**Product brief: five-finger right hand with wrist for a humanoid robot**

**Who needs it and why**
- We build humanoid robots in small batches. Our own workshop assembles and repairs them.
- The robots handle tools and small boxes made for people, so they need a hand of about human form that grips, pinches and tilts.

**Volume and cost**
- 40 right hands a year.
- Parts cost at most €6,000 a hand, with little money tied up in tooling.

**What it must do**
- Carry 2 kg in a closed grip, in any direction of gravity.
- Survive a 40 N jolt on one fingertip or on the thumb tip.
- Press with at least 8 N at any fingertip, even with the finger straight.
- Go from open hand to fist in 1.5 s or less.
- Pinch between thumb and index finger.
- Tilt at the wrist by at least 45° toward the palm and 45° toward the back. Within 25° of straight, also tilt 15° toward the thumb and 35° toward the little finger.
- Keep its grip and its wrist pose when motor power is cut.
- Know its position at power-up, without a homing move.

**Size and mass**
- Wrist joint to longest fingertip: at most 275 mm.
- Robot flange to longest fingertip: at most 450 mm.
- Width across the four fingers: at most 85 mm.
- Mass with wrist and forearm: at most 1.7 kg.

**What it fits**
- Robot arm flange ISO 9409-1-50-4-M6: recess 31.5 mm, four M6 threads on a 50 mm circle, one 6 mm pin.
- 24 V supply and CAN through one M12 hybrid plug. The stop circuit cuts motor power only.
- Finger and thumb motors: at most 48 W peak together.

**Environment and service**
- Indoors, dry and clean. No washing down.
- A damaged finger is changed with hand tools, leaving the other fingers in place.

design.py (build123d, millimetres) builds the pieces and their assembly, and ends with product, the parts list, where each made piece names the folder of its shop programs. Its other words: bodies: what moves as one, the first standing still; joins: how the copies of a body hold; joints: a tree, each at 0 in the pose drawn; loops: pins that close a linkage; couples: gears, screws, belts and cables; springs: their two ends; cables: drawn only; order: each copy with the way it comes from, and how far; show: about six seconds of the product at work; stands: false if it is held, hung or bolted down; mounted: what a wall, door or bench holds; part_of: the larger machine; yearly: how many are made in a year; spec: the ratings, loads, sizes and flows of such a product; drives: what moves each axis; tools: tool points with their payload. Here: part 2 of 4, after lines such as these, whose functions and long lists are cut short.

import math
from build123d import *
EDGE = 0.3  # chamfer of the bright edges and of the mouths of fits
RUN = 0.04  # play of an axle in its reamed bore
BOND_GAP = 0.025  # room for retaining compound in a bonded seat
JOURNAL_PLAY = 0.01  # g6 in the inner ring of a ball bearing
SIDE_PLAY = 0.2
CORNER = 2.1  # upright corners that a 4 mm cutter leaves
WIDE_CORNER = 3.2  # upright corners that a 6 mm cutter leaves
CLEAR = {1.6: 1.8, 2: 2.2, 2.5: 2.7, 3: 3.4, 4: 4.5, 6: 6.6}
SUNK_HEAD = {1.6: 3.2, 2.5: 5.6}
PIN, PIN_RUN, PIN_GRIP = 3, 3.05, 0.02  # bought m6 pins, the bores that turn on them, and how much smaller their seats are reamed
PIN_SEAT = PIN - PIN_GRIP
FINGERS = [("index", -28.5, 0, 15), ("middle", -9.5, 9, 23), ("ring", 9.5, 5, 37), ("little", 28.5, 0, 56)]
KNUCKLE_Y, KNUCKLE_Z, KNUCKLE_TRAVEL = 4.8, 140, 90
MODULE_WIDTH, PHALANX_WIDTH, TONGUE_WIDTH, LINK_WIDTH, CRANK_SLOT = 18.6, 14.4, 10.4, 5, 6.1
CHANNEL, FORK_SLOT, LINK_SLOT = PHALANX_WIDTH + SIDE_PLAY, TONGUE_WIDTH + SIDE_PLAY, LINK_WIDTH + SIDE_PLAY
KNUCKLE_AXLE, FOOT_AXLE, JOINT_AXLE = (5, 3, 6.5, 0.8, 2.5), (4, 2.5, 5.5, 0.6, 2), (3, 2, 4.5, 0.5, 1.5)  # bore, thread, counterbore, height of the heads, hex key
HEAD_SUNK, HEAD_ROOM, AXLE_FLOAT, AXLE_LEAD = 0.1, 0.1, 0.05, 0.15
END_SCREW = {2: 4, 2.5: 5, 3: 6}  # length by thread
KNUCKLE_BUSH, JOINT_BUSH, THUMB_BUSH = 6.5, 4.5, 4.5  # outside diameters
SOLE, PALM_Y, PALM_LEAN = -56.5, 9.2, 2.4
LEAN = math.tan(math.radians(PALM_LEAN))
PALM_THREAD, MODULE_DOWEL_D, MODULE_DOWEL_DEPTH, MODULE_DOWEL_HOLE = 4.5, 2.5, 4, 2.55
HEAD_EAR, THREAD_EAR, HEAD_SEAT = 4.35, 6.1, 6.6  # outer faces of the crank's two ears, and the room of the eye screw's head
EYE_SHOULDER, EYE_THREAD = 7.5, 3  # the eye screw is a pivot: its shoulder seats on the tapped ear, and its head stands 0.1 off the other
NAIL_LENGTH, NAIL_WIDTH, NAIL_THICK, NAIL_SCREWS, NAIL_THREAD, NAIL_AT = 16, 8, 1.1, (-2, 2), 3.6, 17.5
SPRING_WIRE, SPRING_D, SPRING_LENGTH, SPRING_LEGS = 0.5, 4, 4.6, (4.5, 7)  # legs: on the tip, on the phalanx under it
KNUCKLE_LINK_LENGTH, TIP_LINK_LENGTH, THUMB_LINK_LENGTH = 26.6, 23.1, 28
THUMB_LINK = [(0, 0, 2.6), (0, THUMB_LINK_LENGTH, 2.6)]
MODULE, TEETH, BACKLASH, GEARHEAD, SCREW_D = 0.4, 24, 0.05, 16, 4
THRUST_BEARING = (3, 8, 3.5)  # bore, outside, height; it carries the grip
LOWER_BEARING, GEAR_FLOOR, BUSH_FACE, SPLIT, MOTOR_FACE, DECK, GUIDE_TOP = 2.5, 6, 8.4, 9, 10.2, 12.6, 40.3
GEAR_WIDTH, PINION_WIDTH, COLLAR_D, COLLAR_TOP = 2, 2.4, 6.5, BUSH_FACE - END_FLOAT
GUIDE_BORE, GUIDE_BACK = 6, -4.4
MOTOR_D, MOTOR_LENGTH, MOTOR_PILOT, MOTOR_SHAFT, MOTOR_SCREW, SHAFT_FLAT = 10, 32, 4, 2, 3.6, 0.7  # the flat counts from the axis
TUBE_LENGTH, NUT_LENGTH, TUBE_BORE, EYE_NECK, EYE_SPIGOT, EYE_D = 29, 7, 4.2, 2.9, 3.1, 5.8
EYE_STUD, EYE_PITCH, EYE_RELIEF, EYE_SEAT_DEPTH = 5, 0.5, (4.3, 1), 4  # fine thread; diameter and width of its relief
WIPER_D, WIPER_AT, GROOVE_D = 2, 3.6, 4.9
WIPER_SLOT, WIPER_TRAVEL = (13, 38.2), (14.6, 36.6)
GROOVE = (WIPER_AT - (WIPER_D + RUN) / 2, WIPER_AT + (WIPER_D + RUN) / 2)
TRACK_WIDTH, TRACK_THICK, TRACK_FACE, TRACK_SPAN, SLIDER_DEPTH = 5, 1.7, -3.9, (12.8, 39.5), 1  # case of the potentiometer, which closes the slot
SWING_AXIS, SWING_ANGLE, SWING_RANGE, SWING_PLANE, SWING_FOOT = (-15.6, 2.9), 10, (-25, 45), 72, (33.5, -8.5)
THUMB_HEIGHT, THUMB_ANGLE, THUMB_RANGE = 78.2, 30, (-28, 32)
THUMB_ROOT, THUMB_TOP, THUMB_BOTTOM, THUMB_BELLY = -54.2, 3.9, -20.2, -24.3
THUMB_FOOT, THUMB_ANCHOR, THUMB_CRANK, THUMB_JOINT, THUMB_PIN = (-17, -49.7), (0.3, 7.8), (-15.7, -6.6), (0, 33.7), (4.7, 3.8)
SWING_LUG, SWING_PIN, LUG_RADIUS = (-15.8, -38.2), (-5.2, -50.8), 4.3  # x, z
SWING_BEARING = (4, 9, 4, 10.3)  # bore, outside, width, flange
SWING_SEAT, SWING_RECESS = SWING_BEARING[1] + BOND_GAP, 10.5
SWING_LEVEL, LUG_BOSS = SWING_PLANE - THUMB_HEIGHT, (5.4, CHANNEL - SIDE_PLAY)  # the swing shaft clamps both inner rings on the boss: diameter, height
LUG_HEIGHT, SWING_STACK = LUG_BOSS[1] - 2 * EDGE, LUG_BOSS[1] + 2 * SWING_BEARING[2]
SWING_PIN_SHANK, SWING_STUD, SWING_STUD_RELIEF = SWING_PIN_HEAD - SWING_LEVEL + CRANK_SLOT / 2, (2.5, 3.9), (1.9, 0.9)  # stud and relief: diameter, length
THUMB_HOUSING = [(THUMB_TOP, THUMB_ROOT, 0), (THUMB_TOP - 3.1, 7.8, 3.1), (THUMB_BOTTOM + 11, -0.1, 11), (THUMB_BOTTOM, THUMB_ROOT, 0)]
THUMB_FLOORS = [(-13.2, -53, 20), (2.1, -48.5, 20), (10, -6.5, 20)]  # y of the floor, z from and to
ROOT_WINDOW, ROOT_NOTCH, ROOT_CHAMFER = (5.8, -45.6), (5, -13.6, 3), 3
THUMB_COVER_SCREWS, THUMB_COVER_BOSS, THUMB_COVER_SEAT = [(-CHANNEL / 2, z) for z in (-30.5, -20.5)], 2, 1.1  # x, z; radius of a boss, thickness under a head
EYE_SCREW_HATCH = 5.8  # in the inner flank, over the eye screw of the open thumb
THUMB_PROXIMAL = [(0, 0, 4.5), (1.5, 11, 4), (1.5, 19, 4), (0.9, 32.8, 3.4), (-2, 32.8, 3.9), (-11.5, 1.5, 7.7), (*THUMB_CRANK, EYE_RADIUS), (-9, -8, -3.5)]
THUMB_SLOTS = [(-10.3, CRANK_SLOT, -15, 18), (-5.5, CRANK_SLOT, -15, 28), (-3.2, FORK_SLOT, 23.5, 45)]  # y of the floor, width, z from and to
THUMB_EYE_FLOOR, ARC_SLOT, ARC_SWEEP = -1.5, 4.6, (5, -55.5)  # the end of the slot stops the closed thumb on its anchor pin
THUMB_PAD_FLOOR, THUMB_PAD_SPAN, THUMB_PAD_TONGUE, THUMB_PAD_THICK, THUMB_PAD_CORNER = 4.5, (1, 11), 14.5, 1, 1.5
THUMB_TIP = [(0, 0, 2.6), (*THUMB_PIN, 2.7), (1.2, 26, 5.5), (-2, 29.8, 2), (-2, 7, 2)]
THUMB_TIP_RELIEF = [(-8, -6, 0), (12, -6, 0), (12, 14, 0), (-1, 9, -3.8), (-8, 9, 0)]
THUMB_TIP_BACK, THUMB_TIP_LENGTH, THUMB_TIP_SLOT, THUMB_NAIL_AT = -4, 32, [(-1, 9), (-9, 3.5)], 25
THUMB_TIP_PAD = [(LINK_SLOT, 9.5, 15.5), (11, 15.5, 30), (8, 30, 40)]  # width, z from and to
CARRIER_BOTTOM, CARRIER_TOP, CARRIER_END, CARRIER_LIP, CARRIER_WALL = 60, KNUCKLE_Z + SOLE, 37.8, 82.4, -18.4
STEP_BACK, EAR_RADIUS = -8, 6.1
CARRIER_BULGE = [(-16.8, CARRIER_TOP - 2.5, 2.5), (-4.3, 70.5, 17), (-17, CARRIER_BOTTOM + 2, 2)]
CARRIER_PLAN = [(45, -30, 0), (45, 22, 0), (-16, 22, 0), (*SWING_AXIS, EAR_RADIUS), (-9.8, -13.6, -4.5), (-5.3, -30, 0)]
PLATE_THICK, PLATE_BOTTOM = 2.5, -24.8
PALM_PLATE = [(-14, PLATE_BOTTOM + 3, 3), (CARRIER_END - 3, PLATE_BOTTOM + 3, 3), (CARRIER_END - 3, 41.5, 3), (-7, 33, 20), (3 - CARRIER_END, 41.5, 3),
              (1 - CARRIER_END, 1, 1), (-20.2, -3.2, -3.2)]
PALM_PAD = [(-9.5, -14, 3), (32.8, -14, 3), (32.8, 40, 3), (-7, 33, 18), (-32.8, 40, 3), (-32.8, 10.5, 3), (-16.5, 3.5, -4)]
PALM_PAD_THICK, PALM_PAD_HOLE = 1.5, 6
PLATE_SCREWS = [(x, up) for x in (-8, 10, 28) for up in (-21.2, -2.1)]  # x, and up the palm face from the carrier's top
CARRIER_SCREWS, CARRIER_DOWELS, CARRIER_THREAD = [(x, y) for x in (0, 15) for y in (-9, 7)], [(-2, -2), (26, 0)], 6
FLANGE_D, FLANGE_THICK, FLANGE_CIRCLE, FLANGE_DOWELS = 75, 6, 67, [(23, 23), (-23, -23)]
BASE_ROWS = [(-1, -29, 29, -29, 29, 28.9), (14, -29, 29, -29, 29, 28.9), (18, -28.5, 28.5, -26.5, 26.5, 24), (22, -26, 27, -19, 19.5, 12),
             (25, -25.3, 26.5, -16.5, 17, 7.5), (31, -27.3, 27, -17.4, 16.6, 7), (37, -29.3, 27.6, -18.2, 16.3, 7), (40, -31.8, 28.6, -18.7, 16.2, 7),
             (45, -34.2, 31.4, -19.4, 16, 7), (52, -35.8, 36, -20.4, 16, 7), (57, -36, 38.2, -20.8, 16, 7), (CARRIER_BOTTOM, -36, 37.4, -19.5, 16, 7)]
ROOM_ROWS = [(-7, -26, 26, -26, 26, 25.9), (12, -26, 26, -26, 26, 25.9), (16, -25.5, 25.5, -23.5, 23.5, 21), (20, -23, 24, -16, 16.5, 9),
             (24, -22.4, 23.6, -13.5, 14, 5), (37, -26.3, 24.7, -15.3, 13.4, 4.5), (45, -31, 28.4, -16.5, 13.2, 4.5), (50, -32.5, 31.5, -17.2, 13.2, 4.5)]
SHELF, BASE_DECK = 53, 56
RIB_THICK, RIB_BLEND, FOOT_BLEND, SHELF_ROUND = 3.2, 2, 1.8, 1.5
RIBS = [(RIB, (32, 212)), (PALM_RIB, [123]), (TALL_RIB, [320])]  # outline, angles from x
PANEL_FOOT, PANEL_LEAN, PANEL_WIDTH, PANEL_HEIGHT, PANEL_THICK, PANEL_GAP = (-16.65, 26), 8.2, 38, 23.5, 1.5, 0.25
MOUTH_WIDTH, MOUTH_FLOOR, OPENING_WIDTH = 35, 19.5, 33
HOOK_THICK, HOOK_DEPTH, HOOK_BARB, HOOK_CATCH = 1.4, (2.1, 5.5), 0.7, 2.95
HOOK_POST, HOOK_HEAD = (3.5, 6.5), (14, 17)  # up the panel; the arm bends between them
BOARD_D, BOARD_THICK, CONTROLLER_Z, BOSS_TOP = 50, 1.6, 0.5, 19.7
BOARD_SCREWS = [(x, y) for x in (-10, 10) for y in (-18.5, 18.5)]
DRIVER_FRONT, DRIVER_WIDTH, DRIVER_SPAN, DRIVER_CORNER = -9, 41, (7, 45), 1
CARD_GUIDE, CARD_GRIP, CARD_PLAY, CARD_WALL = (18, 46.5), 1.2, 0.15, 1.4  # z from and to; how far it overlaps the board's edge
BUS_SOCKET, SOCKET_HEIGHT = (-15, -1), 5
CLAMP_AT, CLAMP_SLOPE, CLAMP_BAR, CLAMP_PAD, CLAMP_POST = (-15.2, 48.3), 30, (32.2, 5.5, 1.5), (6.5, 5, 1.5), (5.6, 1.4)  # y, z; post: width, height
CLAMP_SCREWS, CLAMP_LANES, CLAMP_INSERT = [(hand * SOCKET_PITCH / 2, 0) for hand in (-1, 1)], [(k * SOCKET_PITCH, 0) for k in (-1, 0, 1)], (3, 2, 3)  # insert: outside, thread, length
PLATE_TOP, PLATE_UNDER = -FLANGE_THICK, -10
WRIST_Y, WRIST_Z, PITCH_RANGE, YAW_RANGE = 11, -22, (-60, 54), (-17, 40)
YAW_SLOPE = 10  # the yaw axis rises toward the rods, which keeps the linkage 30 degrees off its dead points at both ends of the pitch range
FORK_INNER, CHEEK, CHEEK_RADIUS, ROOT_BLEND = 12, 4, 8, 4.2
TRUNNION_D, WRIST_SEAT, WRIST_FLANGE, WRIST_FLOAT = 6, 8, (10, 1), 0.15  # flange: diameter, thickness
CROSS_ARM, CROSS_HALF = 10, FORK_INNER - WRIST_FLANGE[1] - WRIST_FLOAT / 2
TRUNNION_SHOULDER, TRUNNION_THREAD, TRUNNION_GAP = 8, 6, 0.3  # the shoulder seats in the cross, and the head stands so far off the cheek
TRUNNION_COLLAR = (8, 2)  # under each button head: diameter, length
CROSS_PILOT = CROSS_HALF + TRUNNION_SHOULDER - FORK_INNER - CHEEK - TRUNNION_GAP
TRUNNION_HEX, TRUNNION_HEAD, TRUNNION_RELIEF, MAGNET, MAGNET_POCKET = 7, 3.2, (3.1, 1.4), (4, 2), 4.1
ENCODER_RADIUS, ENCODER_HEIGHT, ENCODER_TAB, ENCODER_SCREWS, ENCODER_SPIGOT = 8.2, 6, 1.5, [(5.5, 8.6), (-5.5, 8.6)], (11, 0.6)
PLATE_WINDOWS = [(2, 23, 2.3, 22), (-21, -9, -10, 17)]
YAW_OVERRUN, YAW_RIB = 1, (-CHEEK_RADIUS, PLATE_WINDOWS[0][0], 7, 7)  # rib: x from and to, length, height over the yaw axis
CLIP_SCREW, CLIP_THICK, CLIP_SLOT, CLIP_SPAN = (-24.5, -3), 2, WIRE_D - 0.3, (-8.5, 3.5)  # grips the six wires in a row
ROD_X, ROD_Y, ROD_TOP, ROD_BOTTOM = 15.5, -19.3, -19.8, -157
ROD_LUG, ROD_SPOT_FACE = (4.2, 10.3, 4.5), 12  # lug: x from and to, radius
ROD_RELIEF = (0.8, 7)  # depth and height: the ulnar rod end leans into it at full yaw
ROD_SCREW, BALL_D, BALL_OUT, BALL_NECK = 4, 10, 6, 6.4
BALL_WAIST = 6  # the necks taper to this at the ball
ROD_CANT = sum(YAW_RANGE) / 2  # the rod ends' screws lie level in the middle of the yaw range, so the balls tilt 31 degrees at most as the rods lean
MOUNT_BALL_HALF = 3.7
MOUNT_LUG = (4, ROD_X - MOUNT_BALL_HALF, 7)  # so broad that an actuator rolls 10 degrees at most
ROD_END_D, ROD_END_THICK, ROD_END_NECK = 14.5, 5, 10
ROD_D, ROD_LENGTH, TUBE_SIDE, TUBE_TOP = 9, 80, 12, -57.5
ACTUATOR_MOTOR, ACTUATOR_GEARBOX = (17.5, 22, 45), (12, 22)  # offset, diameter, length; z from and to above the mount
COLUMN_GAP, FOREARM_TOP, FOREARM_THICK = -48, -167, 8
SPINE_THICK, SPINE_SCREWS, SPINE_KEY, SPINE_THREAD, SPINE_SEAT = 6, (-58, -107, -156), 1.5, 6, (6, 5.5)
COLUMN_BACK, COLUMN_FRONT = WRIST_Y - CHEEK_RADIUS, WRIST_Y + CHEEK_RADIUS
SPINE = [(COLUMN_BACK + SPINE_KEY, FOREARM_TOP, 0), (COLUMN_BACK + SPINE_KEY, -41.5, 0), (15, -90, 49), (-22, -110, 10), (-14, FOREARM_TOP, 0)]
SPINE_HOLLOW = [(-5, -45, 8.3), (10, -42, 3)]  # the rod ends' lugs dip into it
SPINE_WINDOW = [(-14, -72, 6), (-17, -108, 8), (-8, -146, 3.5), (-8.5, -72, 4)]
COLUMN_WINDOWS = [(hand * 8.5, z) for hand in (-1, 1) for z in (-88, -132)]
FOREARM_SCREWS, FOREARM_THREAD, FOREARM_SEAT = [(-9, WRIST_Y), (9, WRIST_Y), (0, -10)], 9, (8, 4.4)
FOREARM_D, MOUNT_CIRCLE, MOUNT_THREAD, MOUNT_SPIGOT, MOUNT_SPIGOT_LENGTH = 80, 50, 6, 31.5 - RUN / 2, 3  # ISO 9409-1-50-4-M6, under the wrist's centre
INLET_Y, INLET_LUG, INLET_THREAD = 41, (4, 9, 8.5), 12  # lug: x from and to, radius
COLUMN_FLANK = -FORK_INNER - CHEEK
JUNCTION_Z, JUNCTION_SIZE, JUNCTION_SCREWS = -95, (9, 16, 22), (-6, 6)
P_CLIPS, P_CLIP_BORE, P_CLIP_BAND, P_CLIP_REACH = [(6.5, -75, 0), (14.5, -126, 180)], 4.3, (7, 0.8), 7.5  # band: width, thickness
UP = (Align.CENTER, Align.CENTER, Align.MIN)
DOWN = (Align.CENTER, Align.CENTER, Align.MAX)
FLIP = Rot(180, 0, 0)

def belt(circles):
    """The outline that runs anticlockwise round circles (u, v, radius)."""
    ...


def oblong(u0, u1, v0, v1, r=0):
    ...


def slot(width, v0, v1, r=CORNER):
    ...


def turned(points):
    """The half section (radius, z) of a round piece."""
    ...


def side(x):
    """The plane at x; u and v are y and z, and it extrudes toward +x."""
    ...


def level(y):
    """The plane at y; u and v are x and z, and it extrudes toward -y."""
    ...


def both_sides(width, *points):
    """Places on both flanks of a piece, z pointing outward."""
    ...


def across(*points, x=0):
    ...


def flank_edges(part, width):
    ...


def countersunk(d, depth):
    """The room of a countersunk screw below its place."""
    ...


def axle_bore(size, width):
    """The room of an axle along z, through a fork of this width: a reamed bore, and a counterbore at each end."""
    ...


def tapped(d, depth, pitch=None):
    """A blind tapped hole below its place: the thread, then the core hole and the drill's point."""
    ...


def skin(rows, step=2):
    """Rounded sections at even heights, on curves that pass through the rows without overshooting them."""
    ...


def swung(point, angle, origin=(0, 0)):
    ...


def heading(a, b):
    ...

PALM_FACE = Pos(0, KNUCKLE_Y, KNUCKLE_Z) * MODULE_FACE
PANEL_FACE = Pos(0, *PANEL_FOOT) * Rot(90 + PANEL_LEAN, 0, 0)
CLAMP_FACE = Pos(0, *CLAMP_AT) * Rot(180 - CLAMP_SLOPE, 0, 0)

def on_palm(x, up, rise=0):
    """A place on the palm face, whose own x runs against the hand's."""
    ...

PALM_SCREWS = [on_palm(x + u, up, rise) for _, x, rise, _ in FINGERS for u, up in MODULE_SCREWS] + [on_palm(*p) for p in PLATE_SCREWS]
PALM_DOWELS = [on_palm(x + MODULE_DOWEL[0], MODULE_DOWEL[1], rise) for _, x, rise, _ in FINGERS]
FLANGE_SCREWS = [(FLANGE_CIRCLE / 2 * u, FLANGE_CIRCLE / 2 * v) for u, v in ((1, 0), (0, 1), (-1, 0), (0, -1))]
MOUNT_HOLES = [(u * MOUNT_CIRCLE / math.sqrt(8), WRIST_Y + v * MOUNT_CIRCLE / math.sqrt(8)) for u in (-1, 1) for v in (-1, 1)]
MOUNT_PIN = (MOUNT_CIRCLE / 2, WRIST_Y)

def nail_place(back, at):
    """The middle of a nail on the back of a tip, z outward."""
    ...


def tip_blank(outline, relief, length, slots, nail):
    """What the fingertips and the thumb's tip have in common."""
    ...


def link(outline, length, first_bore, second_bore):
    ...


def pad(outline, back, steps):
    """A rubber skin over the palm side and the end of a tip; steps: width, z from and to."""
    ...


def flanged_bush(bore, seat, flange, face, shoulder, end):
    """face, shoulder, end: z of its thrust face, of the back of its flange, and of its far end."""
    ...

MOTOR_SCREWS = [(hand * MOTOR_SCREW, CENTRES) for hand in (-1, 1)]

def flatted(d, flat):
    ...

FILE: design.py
def make_nut_tube():
    r, (low, high) = (GUIDE_BORE - RUN) / 2, GROOVE
    with BuildPart() as part:
        revolve(turned([(SCREW_D / 2, 0), (r - EDGE, 0), (r, EDGE), (r, low), (GROOVE_D / 2, low), (GROOVE_D / 2, high), (r, high), (r, TUBE_LENGTH),
                        (TUBE_BORE / 2, TUBE_LENGTH), (TUBE_BORE / 2, NUT_LENGTH), (SCREW_D / 2, NUT_LENGTH)]), Axis.Z)
        with Locations((0, 0, TUBE_LENGTH)):
            add(tapped(EYE_STUD, EYE_SEAT_DEPTH, EYE_PITCH), mode=Mode.SUBTRACT)
    return part.part


def make_rod_eye():
    with BuildPart() as part:
        with BuildSketch(Plane.XZ):
            with BuildLine():
                Polyline((0, EYE_D / 2), (0, -EYE_NECK), (EYE_D / 2, -EYE_NECK), (EYE_D / 2, 0))
                CenterArc((0, 0), EYE_D / 2, 0, 90)
            make_face()
        revolve(axis=Axis.Z)
        with Locations((0, 0, -EYE_NECK)):
            Cylinder(EYE_RELIEF[0] / 2, EYE_RELIEF[1], align=DOWN)
        with Locations((0, 0, -EYE_NECK - EYE_RELIEF[1])):
            Cylinder(EYE_STUD / 2, EYE_SPIGOT - EYE_RELIEF[1], align=DOWN)
        chamfer(part.edges().group_by(Axis.Z)[0], EDGE)
        with Locations(across((0, 0))):
            Hole(PIN_RUN / 2)
    return part.part


# ---------------------------------------------------------------- thumb

EYE_SCREW_OPEN = swung(THUMB_CRANK, THUMB_ANGLE + THUMB_RANGE[0])


def make_thumb_housing():
    half, (lug_x, lug_z) = MODULE_WIDTH / 2, SWING_LUG
    with BuildPart() as part:
        extrude(side(0) * belt(THUMB_HOUSING), amount=half, both=True)
        chamfer([e for e in flank_edges(part, MODULE_WIDTH) if e.center().X > 0], EDGE)
        # the lug that it swings by
        extrude(level(SWING_LEVEL) * belt([(1 - half, lug_z - 8, 0), (1 - half, lug_z + 8, 0), (-half, lug_z + 8, 0), (-half - 3.1, lug_z + 7.4, -3.1), (lug_x, lug_z, LUG_RADIUS),
                                           (-half - 3.1, lug_z - 7.4, -3.1), (-half, lug_z - 8, 0)]), amount=LUG_HEIGHT / 2, both=True)
        with Locations(level(SWING_LEVEL) * Pos(*SWING_LUG)):
            Cylinder(LUG_BOSS[0] / 2, LUG_BOSS[1])
            Hole(SWING_BEARING[0] / 2)
        for floor, z0, z1 in THUMB_FLOORS:
            extrude(level(floor) * slot(CHANNEL, z0, z1, CORNER if z0 < -50 else WIDE_CORNER), amount=40, mode=Mode.SUBTRACT)
        # bosses for the cover's screws
        for x, z in THUMB_COVER_SCREWS:
            boss = [(x - 1, z - 4.3, 0), (x, z - 4.3, 0), (x + WIDE_CORNER, z - 4.15, -WIDE_CORNER), (x, z, THUMB_COVER_BOSS), (x + WIDE_CORNER, z + 4.15, -WIDE_CORNER), (x, z + 4.3, 0), (x - 1, z + 4.3, 0)]
            extrude(level(THUMB_FLOORS[1][0]) * belt(boss), amount=THUMB_FLOORS[1][0] - THUMB_BOTTOM, dir=(0, -1, 0))
        with Locations([level(THUMB_BOTTOM).location * Pos(*p) for p in THUMB_COVER_SCREWS]):
            add(tapped(1.6, NAIL_THREAD), mode=Mode.SUBTRACT)
        with Locations(across(EYE_SCREW_OPEN)):
            Cylinder(EYE_SCREW_HATCH / 2, half, align=DOWN, mode=Mode.SUBTRACT)
        extrude(level(0) * belt([(-half - 1, THUMB_ROOT - 1, 0), (ROOT_CHAMFER - half + 1, THUMB_ROOT - 1, 0), (-half - 1, THUMB_ROOT + ROOT_CHAMFER + 1, 0)]), amount=30, both=True, mode=Mode.SUBTRACT)
        extrude(Plane.XY.offset(ROOT_WINDOW[1]) * oblong(-15, ROOT_WINDOW[0], SWING_LEVEL - CRANK_SLOT / 2, SWING_LEVEL + CRANK_SLOT / 2, 1.6), amount=-12, mode=Mode.SUBTRACT)
        extrude(Plane.XY.offset(THUMB_ROOT + ROOT_NOTCH[2]) * slot(ROOT_NOTCH[0], -25, ROOT_NOTCH[1], 1.05), amount=-4, mode=Mode.SUBTRACT)
        with Locations(level(THUMB_TOP) * Pos(*SWING_PIN)):
            Hole(SWING_STUD[0] / 2)
            Cylinder(PIN_RUN / 2, THUMB_TOP - SWING_LEVEL, align=UP, mode=Mode.SUBTRACT)
            Cylinder(JOINT_AXLE[2] / 2, JOINT_AXLE[3] + HEAD_SUNK, align=UP, mode=Mode.SUBTRACT)
        with Locations(across((0, 0), THUMB_ANCHOR)):
            Hole(PIN_SEAT / 2)
        with Locations(across(THUMB_FOOT)):
            add(axle_bore(FOOT_AXLE, MODULE_WIDTH), mode=Mode.SUBTRACT)
    return part.part


def make_thumb_cover():
    half, depth = MODULE_WIDTH / 2 - EDGE, THUMB_BOTTOM - THUMB_BELLY
    radius = (half ** 2 + depth ** 2) / (2 * depth)
    with BuildPart() as part:
        for wall, mode in ((0, Mode.ADD), (0.85, Mode.SUBTRACT)):
            with BuildPart(mode=mode) as belly:
                with Locations((0, THUMB_BELLY + radius, THUMB_ROOT + wall)):
                    Cylinder(radius - wall, 7.5 - THUMB_ROOT - 2 * wall, align=UP)
                fillet(belly.edges().group_by(Axis.Z)[-1], 9.5 - wall)
        # seats of the screws
        seats = [level(THUMB_BOTTOM).location * Pos(*p) for p in THUMB_COVER_SCREWS]
        with BuildPart():
            with Locations(seats):
                Cylinder(THUMB_COVER_BOSS + 0.6, depth, align=UP)
            with Locations((0, THUMB_BELLY + radius, THUMB_ROOT)):
                Cylinder(radius - 0.2, -THUMB_ROOT, align=UP, mode=Mode.INTERSECT)
        with Locations(seats):
            Cylinder(THUMB_COVER_BOSS, THUMB_COVER_SEAT, align=UP)
        with Locations([p * Pos(0, 0, THUMB_COVER_SEAT) for p in seats]):
            Cylinder(SUNK_HEAD[1.6] / 2 + 0.15, depth, align=UP, mode=Mode.SUBTRACT)
            add(countersunk(1.6, 2), mode=Mode.SUBTRACT)
        split(bisect_by=level(THUMB_BOTTOM), keep=Keep.TOP)
    return part.part


def make_thumb_proximal_phalanx():
    reach, (start, end) = math.hypot(*THUMB_ANCHOR), ARC_SWEEP
    with BuildPart() as part:
        extrude(side(0) * belt(THUMB_PROXIMAL), amount=PHALANX_WIDTH / 2, both=True)
        extrude(side(0) * oblong(THUMB_PAD_FLOOR, 12, -8, THUMB_PAD_SPAN[1] + 2, CORNER), amount=10, both=True, mode=Mode.SUBTRACT)
        with Locations(across(THUMB_CRANK, x=-HEAD_EAR)):
            Cylinder(HEAD_SEAT / 2, 5, align=DOWN, mode=Mode.SUBTRACT)
        with BuildSketch(side(0)):
            SlotArc(Edge.make_circle(reach, start_angle=90 - start, end_angle=90 - end), ARC_SLOT)
        extrude(amount=10, both=True, mode=Mode.SUBTRACT)
        for floor, width, z0, z1 in THUMB_SLOTS:
            extrude(level(floor) * slot(width, z0, z1, 2.6), amount=-20, mode=Mode.SUBTRACT)
        extrude(Plane.XY.offset(THUMB_EYE_FLOOR) * slot(CRANK_SLOT, -25, 10, 0), amount=-10, mode=Mode.SUBTRACT)
        with Locations(across((0, 0))):
            Hole(THUMB_BUSH / 2)
        with Locations(across(THUMB_JOINT)):
            Hole(PIN_SEAT / 2)
        with Locations(across(THUMB_CRANK)):
            Cylinder(PIN_RUN / 2, 10, align=DOWN, mode=Mode.SUBTRACT)
            Cylinder(2.5 / 2, 10, align=UP, mode=Mode.SUBTRACT)
    return part.part


def make_thumb_tip():
    with BuildPart() as part:
        add(tip_blank(THUMB_TIP, THUMB_TIP_RELIEF, THUMB_TIP_LENGTH, THUMB_TIP_SLOT, nail_place(THUMB_TIP_BACK, THUMB_NAIL_AT)))
        for point, bore in (((0, 0), PIN_RUN), (THUMB_PIN, PIN_SEAT)):
            with Locations(across(point)):
                Hole(bore / 2)
    return part.part


def make_thumb_link():
    return link(THUMB_LINK, THUMB_LINK_LENGTH, PIN_RUN, PIN_RUN)


def make_thumb_tip_pad():
    return pad(THUMB_TIP, THUMB_TIP_BACK + 0.6, THUMB_TIP_PAD)


def make_thumb_pad():
    with BuildPart() as part:
        extrude(slot(PHALANX_WIDTH - 0.6, *THUMB_PAD_SPAN, THUMB_PAD_CORNER), amount=THUMB_PAD_THICK)
        extrude(slot(CRANK_SLOT - SIDE_PLAY, THUMB_PAD_SPAN[0], THUMB_PAD_TONGUE, 0.5), amount=THUMB_PAD_THICK)
    return part.part


# ---------------------------------------------------------------- palm and base

STEPS = [(x - MODULE_WIDTH / 2, x + MODULE_WIDTH / 2, rise) for _, x, rise, _ in FINGERS if rise]
SWING_SEATS = [Pos(*SWING_AXIS, SWING_PLANE) * Rot(turn, 0, 0) * Pos(0, 0, LUG_BOSS[1] / 2) for turn in (180, 0)]  # inner faces of the bearings, z outward


def make_carrier():
    top = CARRIER_TOP + max(rise for *_, rise in STEPS)
    palm = lambda z: (KNUCKLE_Y + PALM_Y - (z - CARRIER_TOP) * LEAN, z, 0)
    with BuildPart() as part:
        extrude(side(CARRIER_END) * belt([palm(CARRIER_BOTTOM), palm(top), (STEP_BACK, top, 0), (STEP_BACK, CARRIER_TOP, 0), *CARRIER_BULGE]), amount=SWING_AXIS[0] - 8 - CARRIER_END)
        with BuildPart(mode=Mode.INTERSECT):
            extrude(Plane.XY.offset(CARRIER_BOTTOM) * belt(CARRIER_PLAN), amount=CARRIER_TOP - CARRIER_BOTTOM)
            extrude(Plane.XY.offset(CARRIER_LIP) * oblong(STEPS[0][0], 45, -30, 22), amount=CARRIER_TOP - CARRIER_LIP)
            for x0, x1, rise in STEPS:
                extrude(Plane.XY.offset(CARRIER_TOP) * oblong(STEPS[0][0], x1, -30, 22), amount=rise)
        extrude(level(CARRIER_WALL) * oblong(-30, 45, SWING_PLANE - CHANNEL / 2, SWING_PLANE + CHANNEL / 2), amount=-40, mode=Mode.SUBTRACT)
        with Locations(SWING_AXIS):
            Cylinder(SWING_SEAT / 2, top + 1, align=UP, mode=Mode.SUBTRACT)
        with Locations([p * Pos(0, 0, SWING_BEARING[2] - 1) for p in SWING_SEATS]):
            Cylinder(SWING_RECESS / 2, top - CARRIER_BOTTOM, align=UP, mode=Mode.SUBTRACT)
        with Locations((*SWING_FOOT, SWING_PLANE)):
            add(axle_bore(FOOT_AXLE, MODULE_WIDTH), mode=Mode.SUBTRACT)
        for points, d in ((CARRIER_SCREWS, 3), (CARRIER_DOWELS, PIN_SEAT)):
            with Locations([(*p, CARRIER_BOTTOM) for p in points]):
                Cylinder(d / 2, CARRIER_THREAD, align=UP, mode=Mode.SUBTRACT)
        with Locations([PALM_FACE * on_palm(*p) for p in PLATE_SCREWS]):
            add(tapped(2.5, PALM_THREAD), mode=Mode.SUBTRACT)
    return part.part


def make_palm_plate():
    with BuildPart() as part:
        extrude(belt([(-x, up, r) for x, up, r in reversed(PALM_PLATE)]), amount=PLATE_THICK)
        chamfer(part.edges().group_by(Axis.Z)[-1], EDGE)
        with Locations([p * Pos(0, 0, PLATE_THICK) for p in PALM_SCREWS]):
            add(countersunk(2.5, 3), mode=Mode.SUBTRACT)
        with Locations(PALM_DOWELS):
            Hole(MODULE_DOWEL_HOLE / 2)
    return part.part


def make_palm_pad():
    with BuildPart() as part:
        extrude(belt([(-x, up, r) for x, up, r in reversed(PALM_PAD)]), amount=PALM_PAD_THICK)
        with Locations(PALM_SCREWS):
            Hole(PALM_PAD_HOLE / 2)
    return part.part

def make_base():
    with BuildPart() as part:
        loft(skin(BASE_ROWS))
        for outline, angles in RIBS:
            with BuildPart(mode=Mode.PRIVATE) as rib:
                extrude(Plane.XZ * belt(outline), amount=RIB_THICK / 2, both=True)
                fillet([e for e in rib.edges() if abs(e.center().Y) > 1 and e.center().X > 24 and 0 < e.center().Z < outline[-1][1] - 0.5], 1.2)
            for angle in angles:
                add(rib.part, rotation=(0, 0, angle))
                fillet([e for e in part.edges(Select.NEW) if e.center().Z > 0], RIB_BLEND)
        # The flange is blended while it is oversize, then cut to its diameter.
        with Locations((0, 0, -FLANGE_THICK)):
            Cylinder(FLANGE_D / 2 + 2 * FOOT_BLEND, FLANGE_THICK, align=UP)
        fillet(part.edges(Select.NEW), FOOT_BLEND)
        with Locations((0, 0, -FLANGE_THICK)):
            add(ring(FLANGE_D + 5 * FOOT_BLEND, FLANGE_D, FLANGE_THICK + 2 * FOOT_BLEND), mode=Mode.SUBTRACT)
        # shelf under the thumb, and the deck that the carrier stands on
        with BuildPart(mode=Mode.SUBTRACT):
            extrude(Plane.XY.offset(SHELF) * oblong(-45, 0, -29, 21), amount=10)
            extrude(Plane.XY.offset(SHELF) * belt(CARRIER_PLAN), amount=10, mode=Mode.SUBTRACT)
        fillet([e for e in part.edges().filter_by(GeomType.BSPLINE) if all(abs(v.Z - SHELF) < 0.01 for v in e.vertices())], SHELF_ROUND)
        # the room inside, and the guides of the driver board
        front, back = DRIVER_FRONT - CARD_PLAY, DRIVER_FRONT + BOARD_THICK + CARD_PLAY
        with BuildPart(mode=Mode.SUBTRACT):
            loft(skin(ROOM_ROWS))
            for hand in (-1, 1):
                guide = oblong(*sorted((hand * (DRIVER_WIDTH / 2 - CARD_GRIP), hand * FLANGE_D)), front - CARD_WALL, back + CARD_WALL)
                extrude(Plane.XY.offset(CARD_GUIDE[0]) * guide, amount=CARD_GUIDE[1] - CARD_GUIDE[0], mode=Mode.SUBTRACT)
            mouth, end = CARD_GUIDE[0], DRIVER_SPAN[1] + 2 * CARD_PLAY
            card_slot = [(front - 0.8, mouth - 0.1, 0), (back + 0.8, mouth - 0.1, 0), (back, mouth + 1.5, 0), (back, end, 0), (front, end, 0), (front, mouth + 1.5, 0)]
            extrude(side(0) * belt(card_slot), amount=DRIVER_WIDTH / 2 + 2 * CARD_PLAY, both=True)
        extrude(Plane.XY.offset(ROOM_ROWS[-1][0] - 1) * oblong(-4.2, 30, -15, 11.5, 3), amount=BASE_DECK - ROOM_ROWS[-1][0] + 1, mode=Mode.SUBTRACT)
        with Locations(PALM_FACE * Pos(0, PLATE_BOTTOM - 0.4, -0.2)):
            Box(90, 10, 10, align=(Align.CENTER, Align.MIN, Align.MIN), mode=Mode.SUBTRACT)
        # seat of the panel, and the mouth for the flex leads
        face = Plane(PANEL_FACE)
        extrude(face.offset(-PANEL_THICK) * slot(PANEL_WIDTH + 2 * PANEL_GAP, -PANEL_GAP, PANEL_HEIGHT + PANEL_GAP, 2.2), amount=6, mode=Mode.SUBTRACT)
        extrude(face * slot(OPENING_WIDTH, 2.5, PANEL_HEIGHT + PANEL_GAP, 1.5), amount=-6.5, mode=Mode.SUBTRACT)
        # beam and posts of the leads' clamp
        half, rise = CLAMP_BAR[1] / 2, SHELF - SHELF_ROUND
        outer, inner = (swung(p, CLAMP_SLOPE, CLAMP_AT) for p in ((-half - 1, 0), (half - 0.5, 0.5)))
        extrude(side(0) * belt([(*outer, 0), (*inner, 0.5), (inner[0], rise, 0), (outer[0], rise, 0)]), amount=OPENING_WIDTH / 2 + 1, both=True)
        with Locations([CLAMP_FACE * Pos(*p, CLAMP_POST[1]) for p in CLAMP_SCREWS]):
            Box(CLAMP_POST[0], CLAMP_PAD[1], CLAMP_POST[1] + 0.5, align=DOWN)
            Cylinder(CLAMP_INSERT[0] / 2, CLAMP_INSERT[2] + 0.5, align=DOWN, mode=Mode.SUBTRACT)
        # bosses for the controller board
        with Locations([(*p, CONTROLLER_Z + BOARD_THICK) for p in BOARD_SCREWS]):
            Cylinder(3.5, BOSS_TOP - CONTROLLER_Z - BOARD_THICK, align=UP)
            Cylinder(3.5 / 2, 6, align=UP, mode=Mode.SUBTRACT)
        with Locations([(*p, BASE_DECK - 1) for p in CARRIER_SCREWS]):
            Cylinder(CLEAR[3] / 2, 8, align=UP, mode=Mode.SUBTRACT)
        with Locations([(*p, CARRIER_BOTTOM) for p in CARRIER_DOWELS]):
            Cylinder(3.25 / 2, 3.8 + 1, align=DOWN, mode=Mode.SUBTRACT)
        with Locations(FLANGE_SCREWS):
            Cylinder(CLEAR[3] / 2, FLANGE_THICK, align=DOWN, mode=Mode.SUBTRACT)
            Cylinder(6.4 / 2, FOOT_BLEND, align=UP, mode=Mode.SUBTRACT)
        with Locations([(*p, -FLANGE_THICK) for p in FLANGE_DOWELS]):
            Cylinder(3.25 / 2, 4.5, align=UP, mode=Mode.SUBTRACT)
    return part.part


def make_access_panel():
    hook = OPENING_WIDTH / 2 - PANEL_GAP
    with BuildPart() as part:
        extrude(slot(PANEL_WIDTH, 0, PANEL_HEIGHT, 2), amount=-PANEL_THICK)
        extrude(slot(MOUTH_WIDTH - 1, MOUTH_FLOOR, PANEL_HEIGHT + 5, 1), amount=-PANEL_THICK, mode=Mode.SUBTRACT)
        # finger recess
        extrude(side(0) * belt([(11.5, -0.7, 0), (14.5, 0.05, 0), (11.5, 0.05, 0)]), amount=8, both=True, mode=Mode.SUBTRACT)
        # snap hooks: their 45 degree ramps draw the panel onto its seat and let go under a finger's pull
        (near, far), tip = HOOK_DEPTH, hook + PANEL_GAP + HOOK_BARB
        barb = [(hook, -far), (tip, -HOOK_CATCH - HOOK_BARB - 0.25), (tip, -HOOK_CATCH - HOOK_BARB), (hook, PANEL_GAP - HOOK_CATCH)]
        for hand in (-1, 1):
            arm = sorted((hand * (hook - HOOK_THICK), hand * hook))
            extrude(Plane.XY.offset(-far) * oblong(*arm, *HOOK_POST), amount=far - PANEL_THICK)
            extrude(Plane.XY.offset(-far) * oblong(*arm, HOOK_POST[1], HOOK_HEAD[1]), amount=far - near)
            extrude(level(HOOK_HEAD[1]) * belt([(hand * x, z, 0) for x, z in barb[::hand]]), amount=HOOK_HEAD[1] - HOOK_HEAD[0], dir=(0, -1, 0))
    return part.part


def make_clamp_bar():
    length, width, thick = CLAMP_BAR
    with BuildPart() as part:
        extrude(slot(length, -width / 2, width / 2, 1), amount=thick)
        with Locations(CLAMP_SCREWS):
            Hole(CLEAR[CLAMP_INSERT[1]] / 2)
    return part.part


def make_clamp_pad():
    length, width, thick = CLAMP_PAD
    with BuildPart() as part:
        extrude(slot(length, -width / 2, width / 2, 1), amount=thick)
    return part.part


def make_controller_board():
    with BuildPart() as part:
        Cylinder(BOARD_D / 2, BOARD_THICK, align=UP)
        with Locations(BOARD_SCREWS):
            Hole(CLEAR[2.5] / 2)
    return part.part


def make_driver_board():
    """Its y is the height in the hand."""
    with BuildPart() as part:
        extrude(slot(DRIVER_WIDTH, *DRIVER_SPAN, DRIVER_CORNER), amount=BOARD_THICK)
    return part.part


# ---------------------------------------------------------------- wrist and forearm

CROSS = Pos(0, WRIST_Y, WRIST_Z) * Rot(-YAW_SLOPE, 0, 0)
ARMS = [Rot(0, hand * 90, 0) for hand in (-1, 1)] + [Rot(-hand * 90, 0, 0) for hand in (-1, 1)]  # of the cross, z outward: pitch, pitch, yaw, yaw
CHEEKS = [CROSS * arm * Pos(0, 0, FORK_INNER + CHEEK) for arm in ARMS]  # their outer faces
ENCODERS = [p * Rot(0, 0, turn) for p, turn in zip(CHEEKS[1::2], (YAW_SLOPE - 90, 180))]  # pitch, yaw
ENCODER_HOLES = [[place * Pos(*p) for p in ENCODER_SCREWS] for place in ENCODERS]
ROD_BALLS = [Pos(hand * ROD_X, ROD_Y, ROD_TOP) * Rot(-YAW_SLOPE, hand * 90 - ROD_CANT, 0) for hand in (-1, 1)]  # z away from the lug
ROD_SEATS = [p * Pos(0, 0, -BALL_OUT) for p in ROD_BALLS]
YAW_STOPS = [CROSS * Rot(0, -end - hand * YAW_OVERRUN, 0) * Pos(0, 0, CROSS_ARM / 2) for hand, end in zip((-1, 1), YAW_RANGE)]  # the top of the cross at each stop
JUNCTION = across((WRIST_Y, JUNCTION_Z), x=COLUMN_FLANK)[0] * Rot(0, 180, 0)
P_CLIP_PLACES = [Pos(COLUMN_FLANK, y, z) * Rot(0, -90, turn) for y, z, turn in P_CLIPS]
JUNCTION_HOLES, P_CLIP_HOLES = [JUNCTION * Pos(u, 0) for u in JUNCTION_SCREWS], [p * Pos(0, P_CLIP_REACH) for p in P_CLIP_PLACES]


def lugs(size, y, thread, hands=(-1, 1)):
    """Tapped lugs that stand on the forearm's flange."""
    inner, outer, radius = size
    with BuildPart() as part:
        for hand in hands:
            extrude(side(hand * inner) * belt([(y, ROD_BOTTOM, radius), (y - radius, FOREARM_TOP, 0), (y + radius, FOREARM_TOP, 0)]), amount=hand * (outer - inner))
        with Locations(across((y, ROD_BOTTOM))):
            Hole(thread / 2)
    return part.part


def hanging(end, back, front):
    """The side outline of an ear under the wrist plate: its end, and the y of the centres of its two blends."""
    top = [(front + EDGE, PLATE_UNDER, 0), (front + EDGE, PLATE_UNDER + 1, 0), (back - EDGE, PLATE_UNDER + 1, 0), (back - EDGE, PLATE_UNDER, 0)]
    return belt([*end, (front, PLATE_UNDER - ROOT_BLEND, -ROOT_BLEND), *top, (back, PLATE_UNDER - ROOT_BLEND, -ROOT_BLEND)])


def make_wrist_plate():
    slope, low, (inner, outer, radius) = math.radians(YAW_SLOPE), WRIST_Z - 2 * CHEEK_RADIUS, ROD_LUG
    ear_face = lambda along, z: WRIST_Y + (along + (z - WRIST_Z) * math.sin(slope)) / math.cos(slope)
    with BuildPart() as part:
        with Locations((0, 0, PLATE_UNDER)):
            Cylinder(FLANGE_D / 2, PLATE_TOP - PLATE_UNDER, align=UP)
        chamfer(part.edges().filter_by(GeomType.CIRCLE).group_by(Axis.Z)[-1], EDGE)
        # ears of the yaw axis
        with BuildPart():
            for back in (-FORK_INNER - CHEEK, FORK_INNER):
                blends = (ear_face(along, PLATE_UNDER - ROOT_BLEND) for along in (back - ROOT_BLEND, back + CHEEK + ROOT_BLEND))
                extrude(side(0) * hanging([(ear_face(along, low), low, 0) for along in (back, back + CHEEK)], *blends), amount=CHEEK_RADIUS, both=True)
            extrude(Plane(CROSS * ARMS[2]) * slot(2 * CHEEK_RADIUS, -CHEEK_RADIUS, 40, CHEEK_RADIUS - 0.5), amount=30, both=True, mode=Mode.INTERSECT)
        with Locations(CHEEKS[2:]):
            Cylinder(WRIST_SEAT / 2, CHEEK, align=DOWN, mode=Mode.SUBTRACT)
        with Locations(ENCODERS[1]):
            Cylinder(ENCODER_SPIGOT[0] / 2, ENCODER_SPIGOT[1], align=DOWN, mode=Mode.SUBTRACT)
        with Locations(ENCODER_HOLES[1]):
            Cylinder(2 / 2, CHEEK + 1, align=DOWN, mode=Mode.SUBTRACT)
        # rib with the two faces of the yaw stop
        with BuildPart():
            radial, ulnar, length, height = YAW_RIB
            ends = [(CROSS * Pos(0, hand * length / 2, height)).position for hand in (-1, 1)]
            extrude(side(radial) * hanging([(p.Y, p.Z, 0) for p in ends], ends[0].Y - ROOT_BLEND, ends[1].Y + ROOT_BLEND), amount=ulnar - radial)
            with Locations(YAW_STOPS):
                Box(2 * FORK_INNER, 2 * FORK_INNER, CROSS_ARM, align=DOWN, mode=Mode.SUBTRACT)
        # lugs of the rod ends
        for hand, seat in zip((-1, 1), ROD_SEATS):
            _, y, z = (seat * Pos(0, 0, -1)).position
            extrude(side(hand * inner) * hanging([(y, z, radius)], y - radius - ROOT_BLEND - 1, y + radius + ROOT_BLEND + 1), amount=hand * (outer - inner))
        extrude(side(outer) * oblong(ROD_Y - 11, ROD_Y + 11, PLATE_UNDER - ROD_RELIEF[1], PLATE_UNDER), amount=-ROD_RELIEF[0], mode=Mode.SUBTRACT)
        with Locations(ROD_SEATS):
            Cylinder(ROD_SPOT_FACE / 2, 3, align=UP, mode=Mode.SUBTRACT)
            Cylinder(ROD_SCREW / 2, outer - inner + 2, align=DOWN, mode=Mode.SUBTRACT)
        for window in PLATE_WINDOWS:
            extrude(Plane.XY.offset(PLATE_TOP) * oblong(*window, WIDE_CORNER), amount=-8, mode=Mode.SUBTRACT)
        for points, d in (([*FLANGE_SCREWS, CLIP_SCREW], 3), (FLANGE_DOWELS, PIN_SEAT)):
            with Locations([(*p, PLATE_TOP) for p in points]):
                Hole(d / 2)
    return part.part


def make_wrist_bush():
    """z = 0 is the outer face of its cheek."""
    return flanged_bush(TRUNNION_D + RUN, WRIST_SEAT, WRIST_FLANGE[0], -CHEEK - WRIST_FLANGE[1], -CHEEK, 0)


def make_harness_clip():
    (x, y), (open_end, closed_end) = CLIP_SCREW, CLIP_SPAN
    row, jaw = BUS_SOCKET[0], CLIP_SLOT / 2
    with BuildPart() as part:
        extrude(belt([(x, y, 3.5), (row - 3, open_end + 1, 1), (row + 2.5, open_end + 1, 1), (row + 2.5, closed_end - 1, 1), (row - 3, closed_end - 1, 1)]), amount=CLIP_THICK)
        extrude(belt([(row - 2, open_end - 0.1, 0), (row + 2, open_end - 0.1, 0), (row + jaw, open_end + 1.2, 0), (row + jaw, closed_end - 2, 0), (row - jaw, closed_end - 2, 0), (row - jaw, open_end + 1.2, 0)]),
                amount=CLIP_THICK, mode=Mode.SUBTRACT)
        with Locations((x, y, CLIP_THICK)):
            Hole(CLEAR[3] / 2)
    return part.part


def make_wrist_cross():
    arm = CROSS_ARM / 2
    quarter = [(CROSS_HALF, arm, 0), (arm + 2.6, arm + 2.6, -2.6), (arm, CROSS_HALF, 0)]
    with BuildPart() as part:
        extrude(belt([(u * a, v * b, r) for u, v in ((1, 1), (-1, 1), (-1, -1), (1, -1)) for a, b, r in quarter[::u * v]]), amount=arm, both=True)
        with Locations([p * Pos(0, 0, CROSS_HALF - CROSS_PILOT) for p in ARMS]):
            Cylinder(TRUNNION_D / 2, CROSS_PILOT, align=UP, mode=Mode.SUBTRACT)
        for place in ARMS[::2]:
            with Locations(place):
                Hole(4 / 2)
    return part.part


def make_magnet_trunnion():
    """Non-magnetic; the pocket in its head centres the encoder's magnet. z = 0 is under the head."""
    r, relief, end = (TRUNNION_D - JOURNAL_PLAY) / 2, TRUNNION_SHOULDER + TRUNNION_RELIEF[1], TRUNNION_SHOULDER + TRUNNION_THREAD
    with BuildPart() as part:
        with BuildSketch():
            RegularPolygon(TRUNNION_HEX / 2, 6, major_radius=False)
        extrude(amount=TRUNNION_HEAD)
        revolve(turned([(0, -end), (2 - 0.4, -end), (2, 0.4 - end), (2, -relief), (TRUNNION_RELIEF[0] / 2, -relief), (TRUNNION_RELIEF[0] / 2, -TRUNNION_SHOULDER),
                        (r - EDGE, -TRUNNION_SHOULDER), (r, EDGE - TRUNNION_SHOULDER), (r, 0), (0, 0)]), Axis.Z)
        with Locations((0, 0, TRUNNION_HEAD)):
            Hole(MAGNET_POCKET / 2, MAGNET[1])
    return part.part


def make_forearm_column():
    outer = FORK_INNER + CHEEK
    with BuildPart() as part:
        extrude(side(0) * belt([(WRIST_Y, WRIST_Z, CHEEK_RADIUS), (COLUMN_BACK, FOREARM_TOP, 0), (COLUMN_FRONT, FOREARM_TOP, 0)]), amount=outer, both=True)
        extrude(level(0) * slot(2 * FORK_INNER, COLUMN_GAP, 0, 4.5), amount=-20, mode=Mode.SUBTRACT)
        for x, z in COLUMN_WINDOWS:
            extrude(level(0) * oblong(x - 3.5, x + 3.5, z - 18, z + 18, WIDE_CORNER), amount=-20, mode=Mode.SUBTRACT)
        extrude(level(COLUMN_BACK + SPINE_KEY) * slot(SPINE_THICK + 0.05, FOREARM_TOP - 5, COLUMN_GAP + 5, 0), amount=5, mode=Mode.SUBTRACT)
        with Locations(across((WRIST_Y, WRIST_Z))):
            Hole(WRIST_SEAT / 2)
        with Locations(ENCODERS[0]):
            Cylinder(ENCODER_SPIGOT[0] / 2, ENCODER_SPIGOT[1], align=DOWN, mode=Mode.SUBTRACT)
        for places, d in ((ENCODER_HOLES[0], 2), (JUNCTION_HOLES + P_CLIP_HOLES, 3)):
            with Locations(places):
                Cylinder(d / 2, CHEEK, align=DOWN, mode=Mode.SUBTRACT)
        with Locations([Pos(0, COLUMN_FRONT, z) * Rot(-90, 0, 0) for z in SPINE_SCREWS]):
            CounterBoreHole(CLEAR[3] / 2, SPINE_SEAT[0] / 2, SPINE_SEAT[1])
        with Locations([Pos(*p, FOREARM_TOP) * Rot(180, 0, 0) for p in FOREARM_SCREWS[:2]]):
            add(tapped(4, FOREARM_THREAD), mode=Mode.SUBTRACT)
    return part.part


def make_forearm_spine():
    with BuildPart() as part:
        extrude(side(0) * belt(SPINE), amount=SPINE_THICK / 2, both=True)
        for outline in (SPINE_WINDOW, SPINE_HOLLOW):
            extrude(side(0) * belt(outline), amount=SPINE_THICK, both=True, mode=Mode.SUBTRACT)
        with Locations([Pos(0, COLUMN_BACK + SPINE_KEY, z) * Rot(-90, 0, 0) for z in SPINE_SCREWS]):
            add(tapped(3, SPINE_THREAD), mode=Mode.SUBTRACT)
        with Locations(Pos(*FOREARM_SCREWS[2], FOREARM_TOP) * Rot(180, 0, 0)):
            add(tapped(4, FOREARM_THREAD), mode=Mode.SUBTRACT)
    return part.part


def make_forearm_flange():
    """The carried side of ISO 9409-1-50-4-M6: a spigot, four clearance holes and the pin's hole. Its screws go in from above."""
    bottom = FOREARM_TOP - FOREARM_THICK
    with BuildPart() as part:
        with Locations((0, WRIST_Y, bottom)):
            Cylinder(FOREARM_D / 2, FOREARM_THICK, align=UP)
            Cylinder(MOUNT_SPIGOT / 2, MOUNT_SPIGOT_LENGTH, align=DOWN)
        chamfer(part.edges().filter_by(GeomType.CIRCLE).group_by(Axis.Z)[0], EDGE)
        with Locations([Pos(*p, bottom - MOUNT_SPIGOT_LENGTH) * FLIP for p in FOREARM_SCREWS]):
            CounterBoreHole(CLEAR[4] / 2, FOREARM_SEAT[0] / 2, MOUNT_SPIGOT_LENGTH + FOREARM_SEAT[1])
        for points, d in ((MOUNT_HOLES, CLEAR[MOUNT_THREAD]), ([MOUNT_PIN], MOUNT_THREAD)):
            with Locations([(*p, FOREARM_TOP) for p in points]):
                Hole(d / 2)
        add(lugs(MOUNT_LUG, ROD_Y, 3))
        add(lugs(INLET_LUG, INLET_Y, INLET_THREAD, hands=[1]))
    return part.part


# ---------------------------------------------------------------- bought parts

def round_part(points, socket=None):
    """A turned part; socket: across flats, z of its mouth, depth."""
    with BuildPart() as part:
        revolve(turned(points), Axis.Z)
        if socket:
            with BuildSketch(Plane.XY.offset(socket[1])):
                RegularPolygon(socket[0] / 2, 6, major_radius=False)
            extrude(amount=-socket[2], mode=Mode.SUBTRACT)
    return part.part


def shank(d, length):
    return [(0, -length), (0.4 * d, -length), (d / 2, 0.1 * d - length)]


def sunk_screw(d, length):
    head = SUNK_HEAD[d] / 2
    return round_part([*shank(d, length), (d / 2, d / 2 - head), (head, 0), (0, 0)], ({1.6: 0.9, 2.5: 1.5}[d], 0, 0.4 * d))


def end_screw(size):
    """The ultra-low-head screw in the end of an axle."""
    _, d, _, head, _ = size
    return round_part([*shank(d, END_SCREW[d]), (d / 2, 0), (d, 0), (d, head - 0.1), (d - 0.1, head), (0, head)], ({2: 1.3, 2.5: 1.3, 3: 1.5}[d], head, 0.5 * d))


def cap_screw(d, length):
    head = {2: 3.8, 2.5: 4.5, 3: 5.5, 4: 7}[d] / 2
    return round_part([*shank(d, length), (d / 2, 0), (head, 0), (head, 0.9 * d), (head - 0.1 * d, d), (0, d)], ({2: 1.5, 2.5: 2, 3: 2.5, 4: 3}[d], d, d / 2))


def button_head(d, stem):
    head, height = 0.95 * d, 0.55 * d
    with BuildPart() as part:
        with BuildSketch(Plane.XZ):
            with BuildLine():
                Polyline((0.4 * d, height), (0, height), *stem, (head, 0), (head, 0.15 * height))
                ThreePointArc((head, 0.15 * height), (0.72 * d, 0.68 * height), (0.4 * d, height))
            make_face()
        revolve(axis=Axis.Z)
        with BuildSketch(Plane.XY.offset(height)):
            RegularPolygon((d + 1) / 4, 6, major_radius=False)
        extrude(amount=-0.35 * d, mode=Mode.SUBTRACT)
    return part.part


def button_screw(d, length):
    return button_head(d, [*shank(d, length), (d / 2, 0)])


def trunnion_screw():
    r, shoulder = (TRUNNION_D - JOURNAL_PLAY) / 2, TRUNNION_SHOULDER + TRUNNION_COLLAR[1]
    return button_head(4, [*shank(4, shoulder + TRUNNION_THREAD), (2, -shoulder), (r - EDGE, -shoulder), (r, EDGE - shoulder), (r, 0)])


def eye_screw():
    return round_part([*shank(2.5, EYE_SHOULDER + EYE_THREAD), (1.25, -EYE_SHOULDER), (PIN / 2, -EYE_SHOULDER), (PIN / 2, 0), (2.75, 0), (2.75, 1.3), (2.45, 1.6), (0, 1.6)], (2, 1.6, 1.2))


def dowel(d, length):
    return round_part([(0, 0), (0.4 * d, 0), (d / 2, 0.1 * d), (d / 2, length - 0.1 * d), (0.4 * d, length), (0, length)])


def ring(outside, bore, length):
    with BuildPart() as part:
        revolve(Plane.XZ * oblong(bore / 2, outside / 2, *sorted((0, length))), Axis.Z)
    return part.part


def inner_ring(bore, outside, width, flange=0):
    return ring(bore + 0.32 * (outside - bore), bore, width)


def outer_ring(bore, outside, width, flange=0):
    r = (bore + 0.32 * (outside - bore)) / 2 + 0.03
    rim = [(outside / 2, width - 1), (flange / 2, width - 1), (flange / 2, width)] if flange else [(outside / 2, width)]
    return round_part([(r, 0.2), (r + 0.5, 0.2), (r + 0.5, 0), (outside / 2, 0), *rim, (outside / 2 - 0.8, width), (outside / 2 - 0.8, width - 0.2), (r, width - 0.2)])


def thrust_washers():
    """The housing washer with the balls, and the shaft washer."""
    bore, outside, height = THRUST_BEARING
    lower = round_part([(bore / 2 + 0.1, 0), (outside / 2, 0), (outside / 2, 1), (outside / 2 - 0.3, 1), (outside / 2 - 0.3, height - 1.03), (bore / 2 + 0.1, height - 1.03)])
    return lower, round_part([(bore / 2, height - 1), (outside / 2 - 0.1, height - 1), (outside / 2 - 0.1, height), (bore / 2, height)])


def gearmotor_case():
    r, pilot = MOTOR_D / 2, MOTOR_PILOT / 2
    with BuildPart() as part:
        revolve(turned([(MOTOR_SHAFT / 2 + 0.04, -1), (pilot, -1), (pilot, 0), (r, 0), (r, 12.6), (r - 0.2, 12.8), (r, 13), (r, MOTOR_LENGTH - 0.5), (r - 0.5, MOTOR_LENGTH),
                        (0, MOTOR_LENGTH), (0, 6.1), (MOTOR_SHAFT / 2 + 0.04, 6.1)]), Axis.Z)
        with Locations([(x, 0) for x, _ in MOTOR_SCREWS]):
            Cylinder(1.6 / 2, 3.6, align=UP, mode=Mode.SUBTRACT)
    return part.part


def gearmotor_shaft():
    d, end = MOTOR_SHAFT - BOND_GAP, GEAR_FLOOR - MOTOR_FACE
    with BuildPart() as part:
        extrude(Plane.XY.offset(end) * flatted(d, SHAFT_FLAT - BOND_GAP / 2), amount=PINION_WIDTH)
        with Locations((0, 0, end + PINION_WIDTH)):
            Cylinder(d / 2, 6 - end - PINION_WIDTH, align=UP)
    return part.part


def potentiometer_case():
    with BuildPart() as part:
        extrude(level(TRACK_FACE) * slot(TRACK_WIDTH, *TRACK_SPAN, 1.1), amount=TRACK_THICK)
        extrude(level(TRACK_FACE) * slot(WIPER_D + 0.06, WIPER_TRAVEL[0] - WIPER_D / 2, WIPER_TRAVEL[1] + WIPER_D / 2, 0), amount=SLIDER_DEPTH, mode=Mode.SUBTRACT)
    return part.part


def potentiometer_slider():
    """It runs in the case, which holds its sprung contact; its peg stands in the nut tube's groove."""
    with BuildPart() as part:
        Box(WIPER_D, WIPER_D, SLIDER_DEPTH - 0.03, align=DOWN)
        Cylinder(WIPER_D / 2, -TRACK_FACE - GROOVE_D / 2 - 0.05, align=UP)
    return part.part


def spring_legs(tip_slots, floor, bent):
    """Where each leg leaves the coil and where it ends, in the tip's coordinates. floor: how far the phalanx's floor lies behind the joint; bent: the joint's angle."""
    r, wire, x = SPRING_D / 2, SPRING_WIRE / 2, (SPRING_LENGTH - SPRING_WIRE) / 2
    (ledge, _), (_, end) = tip_slots
    edge = (ledge, end - CORNER + math.sqrt(CORNER ** 2 - (x + CORNER - LINK_SLOT / 2) ** 2))
    first = heading((0, 0), edge) + math.degrees(math.asin((r + wire) / math.hypot(*edge)))
    second = math.degrees(math.asin((floor - wire) / math.hypot(r, SPRING_LEGS[1])) - math.atan2(r, SPRING_LEGS[1])) - bent
    return [[Vector(hand * x, *swung((-r, hand * z), turn)) for z in (0, length)] for hand, turn, length in zip((1, -1), (first, second), SPRING_LEGS)]


def return_spring(legs):
    with BuildPart() as part:
        with Locations(across((0, 0), x=-SPRING_LENGTH / 2 - 0.05)):
            add(ring(SPRING_D + SPRING_WIRE + 0.04, SPRING_D - SPRING_WIRE - 0.04, SPRING_LENGTH + 0.1))
        for start, end in legs:
            with Locations(Plane(start, z_dir=end - start)):
                Cylinder(SPRING_WIRE / 2, (end - start).length, align=UP)
    return part.part


ACTUATOR_SPAN = ROD_TOP - ROD_BOTTOM


def wrist_actuator_case():
    top, (offset, motor_d, motor_length), (low, high) = TUBE_TOP - ROD_BOTTOM, ACTUATOR_MOTOR, ACTUATOR_GEARBOX
    with BuildPart() as part:
        extrude(Plane.XY.offset(ROD_END_NECK) * slot(9, -4.5, 4.5, 2), amount=low - ROD_END_NECK)
        extrude(Plane.XY.offset(low) * belt([(0, 0, 8.6), (offset, 0, motor_d / 2 + 0.5)]), amount=high - low)
        extrude(Plane.XY.offset(high) * oblong(-TUBE_SIDE / 2, TUBE_SIDE / 2, -TUBE_SIDE / 2, TUBE_SIDE / 2, 0.5), amount=top - high - 2)
        with Locations((offset, 0, high)):
            Cylinder(motor_d / 2, motor_length, align=UP)
        with Locations((0, 0, top)):
            Cylinder(ROD_D / 2 + 0.03, ROD_LENGTH, align=DOWN, mode=Mode.SUBTRACT)
        with Locations((0, 0, ROD_END_NECK)):
            Cylinder(5 / 2, 9, align=UP, mode=Mode.SUBTRACT)
        with Locations(both_sides(TUBE_SIDE, (0, top - 5))):
            Cylinder(1.5, 0.8, align=DOWN, mode=Mode.SUBTRACT)
    return part.part


def wrist_actuator_cap():
    """The guide that closes the tube."""
    with BuildPart() as part:
        extrude(slot(TUBE_SIDE, -TUBE_SIDE / 2, TUBE_SIDE / 2, 0.5), amount=-2)
        chamfer(part.edges().group_by(Axis.Z)[-1], 0.4)
        Hole(ROD_D / 2 + 0.03)
    return part.part


def wrist_actuator_rod():
    r = ROD_D / 2
    return round_part([(0, -ROD_LENGTH), (r, -ROD_LENGTH), (r, -0.4), (r - 0.4, 0), (2.5, 0), (2.5, -10), (0, -10)])


def rod_end_housing():
    with BuildPart() as part:
        extrude(side(0) * belt([(0, 0, ROD_END_D / 2), (-3, 0.6 - ROD_END_NECK, 0), (3, 0.6 - ROD_END_NECK, 0)]), amount=ROD_END_THICK / 2, both=True)
        fillet(flank_edges(part, ROD_END_THICK), 0.8)
        revolve(turned([(0, -ROD_END_NECK - 8), (2.5, -ROD_END_NECK - 8), (2.5, -ROD_END_NECK), (3.3, -ROD_END_NECK), (3.3, 0.7 - ROD_END_NECK), (0, 0.7 - ROD_END_NECK)]), Axis.Z)
        Sphere(BALL_D / 2 + 0.03, rotation=(0, 90, 0), mode=Mode.SUBTRACT)
        with Locations(both_sides(3, (0, 0))):
            Cone(4.6, 6, 1.1, align=UP, mode=Mode.SUBTRACT)
    return part.part


def rod_end_ball():
    """The wide ball of a high-misalignment rod end, with a waisted neck on each side."""
    root = math.sqrt(BALL_D ** 2 - BALL_WAIST ** 2) / 2 - EDGE
    with BuildPart() as part:
        Sphere(BALL_D / 2)
        revolve(turned([(0, -BALL_OUT), (BALL_NECK / 2, -BALL_OUT), (BALL_WAIST / 2, -root), (BALL_WAIST / 2, root), (BALL_NECK / 2, BALL_OUT), (0, BALL_OUT)]), Axis.Z)
        Hole(ROD_SCREW / 2 + 0.02)
    return part.part


def mount_ball():
    with BuildPart() as part:
        Sphere(BALL_D / 2)
        Box(BALL_D + 1, BALL_D + 1, 2 * MOUNT_BALL_HALF, mode=Mode.INTERSECT)
        Hole(1.53)
    return part.part


def encoder_cap():
    """Its spigot centres it in the cheek."""
    with BuildPart() as part:
        extrude(belt([(0, 0, ENCODER_RADIUS), *((*p, 2.4) for p in ENCODER_SCREWS)]), amount=ENCODER_TAB)
        Cylinder(ENCODER_RADIUS, ENCODER_HEIGHT, align=UP)
        chamfer(part.edges().group_by(Axis.Z)[-1], 0.6)
        Cylinder((ENCODER_SPIGOT[0] - 0.1) / 2, ENCODER_SPIGOT[1] - 0.1, align=DOWN)
        with Locations((0, 0, ENCODER_HEIGHT - 1.4)):
            Cylinder(WRIST_SEAT / 2 + 0.5, ENCODER_HEIGHT, align=DOWN, mode=Mode.SUBTRACT)
        with Locations(ENCODER_SCREWS):
            Hole(CLEAR[2] / 2)
    return part.part
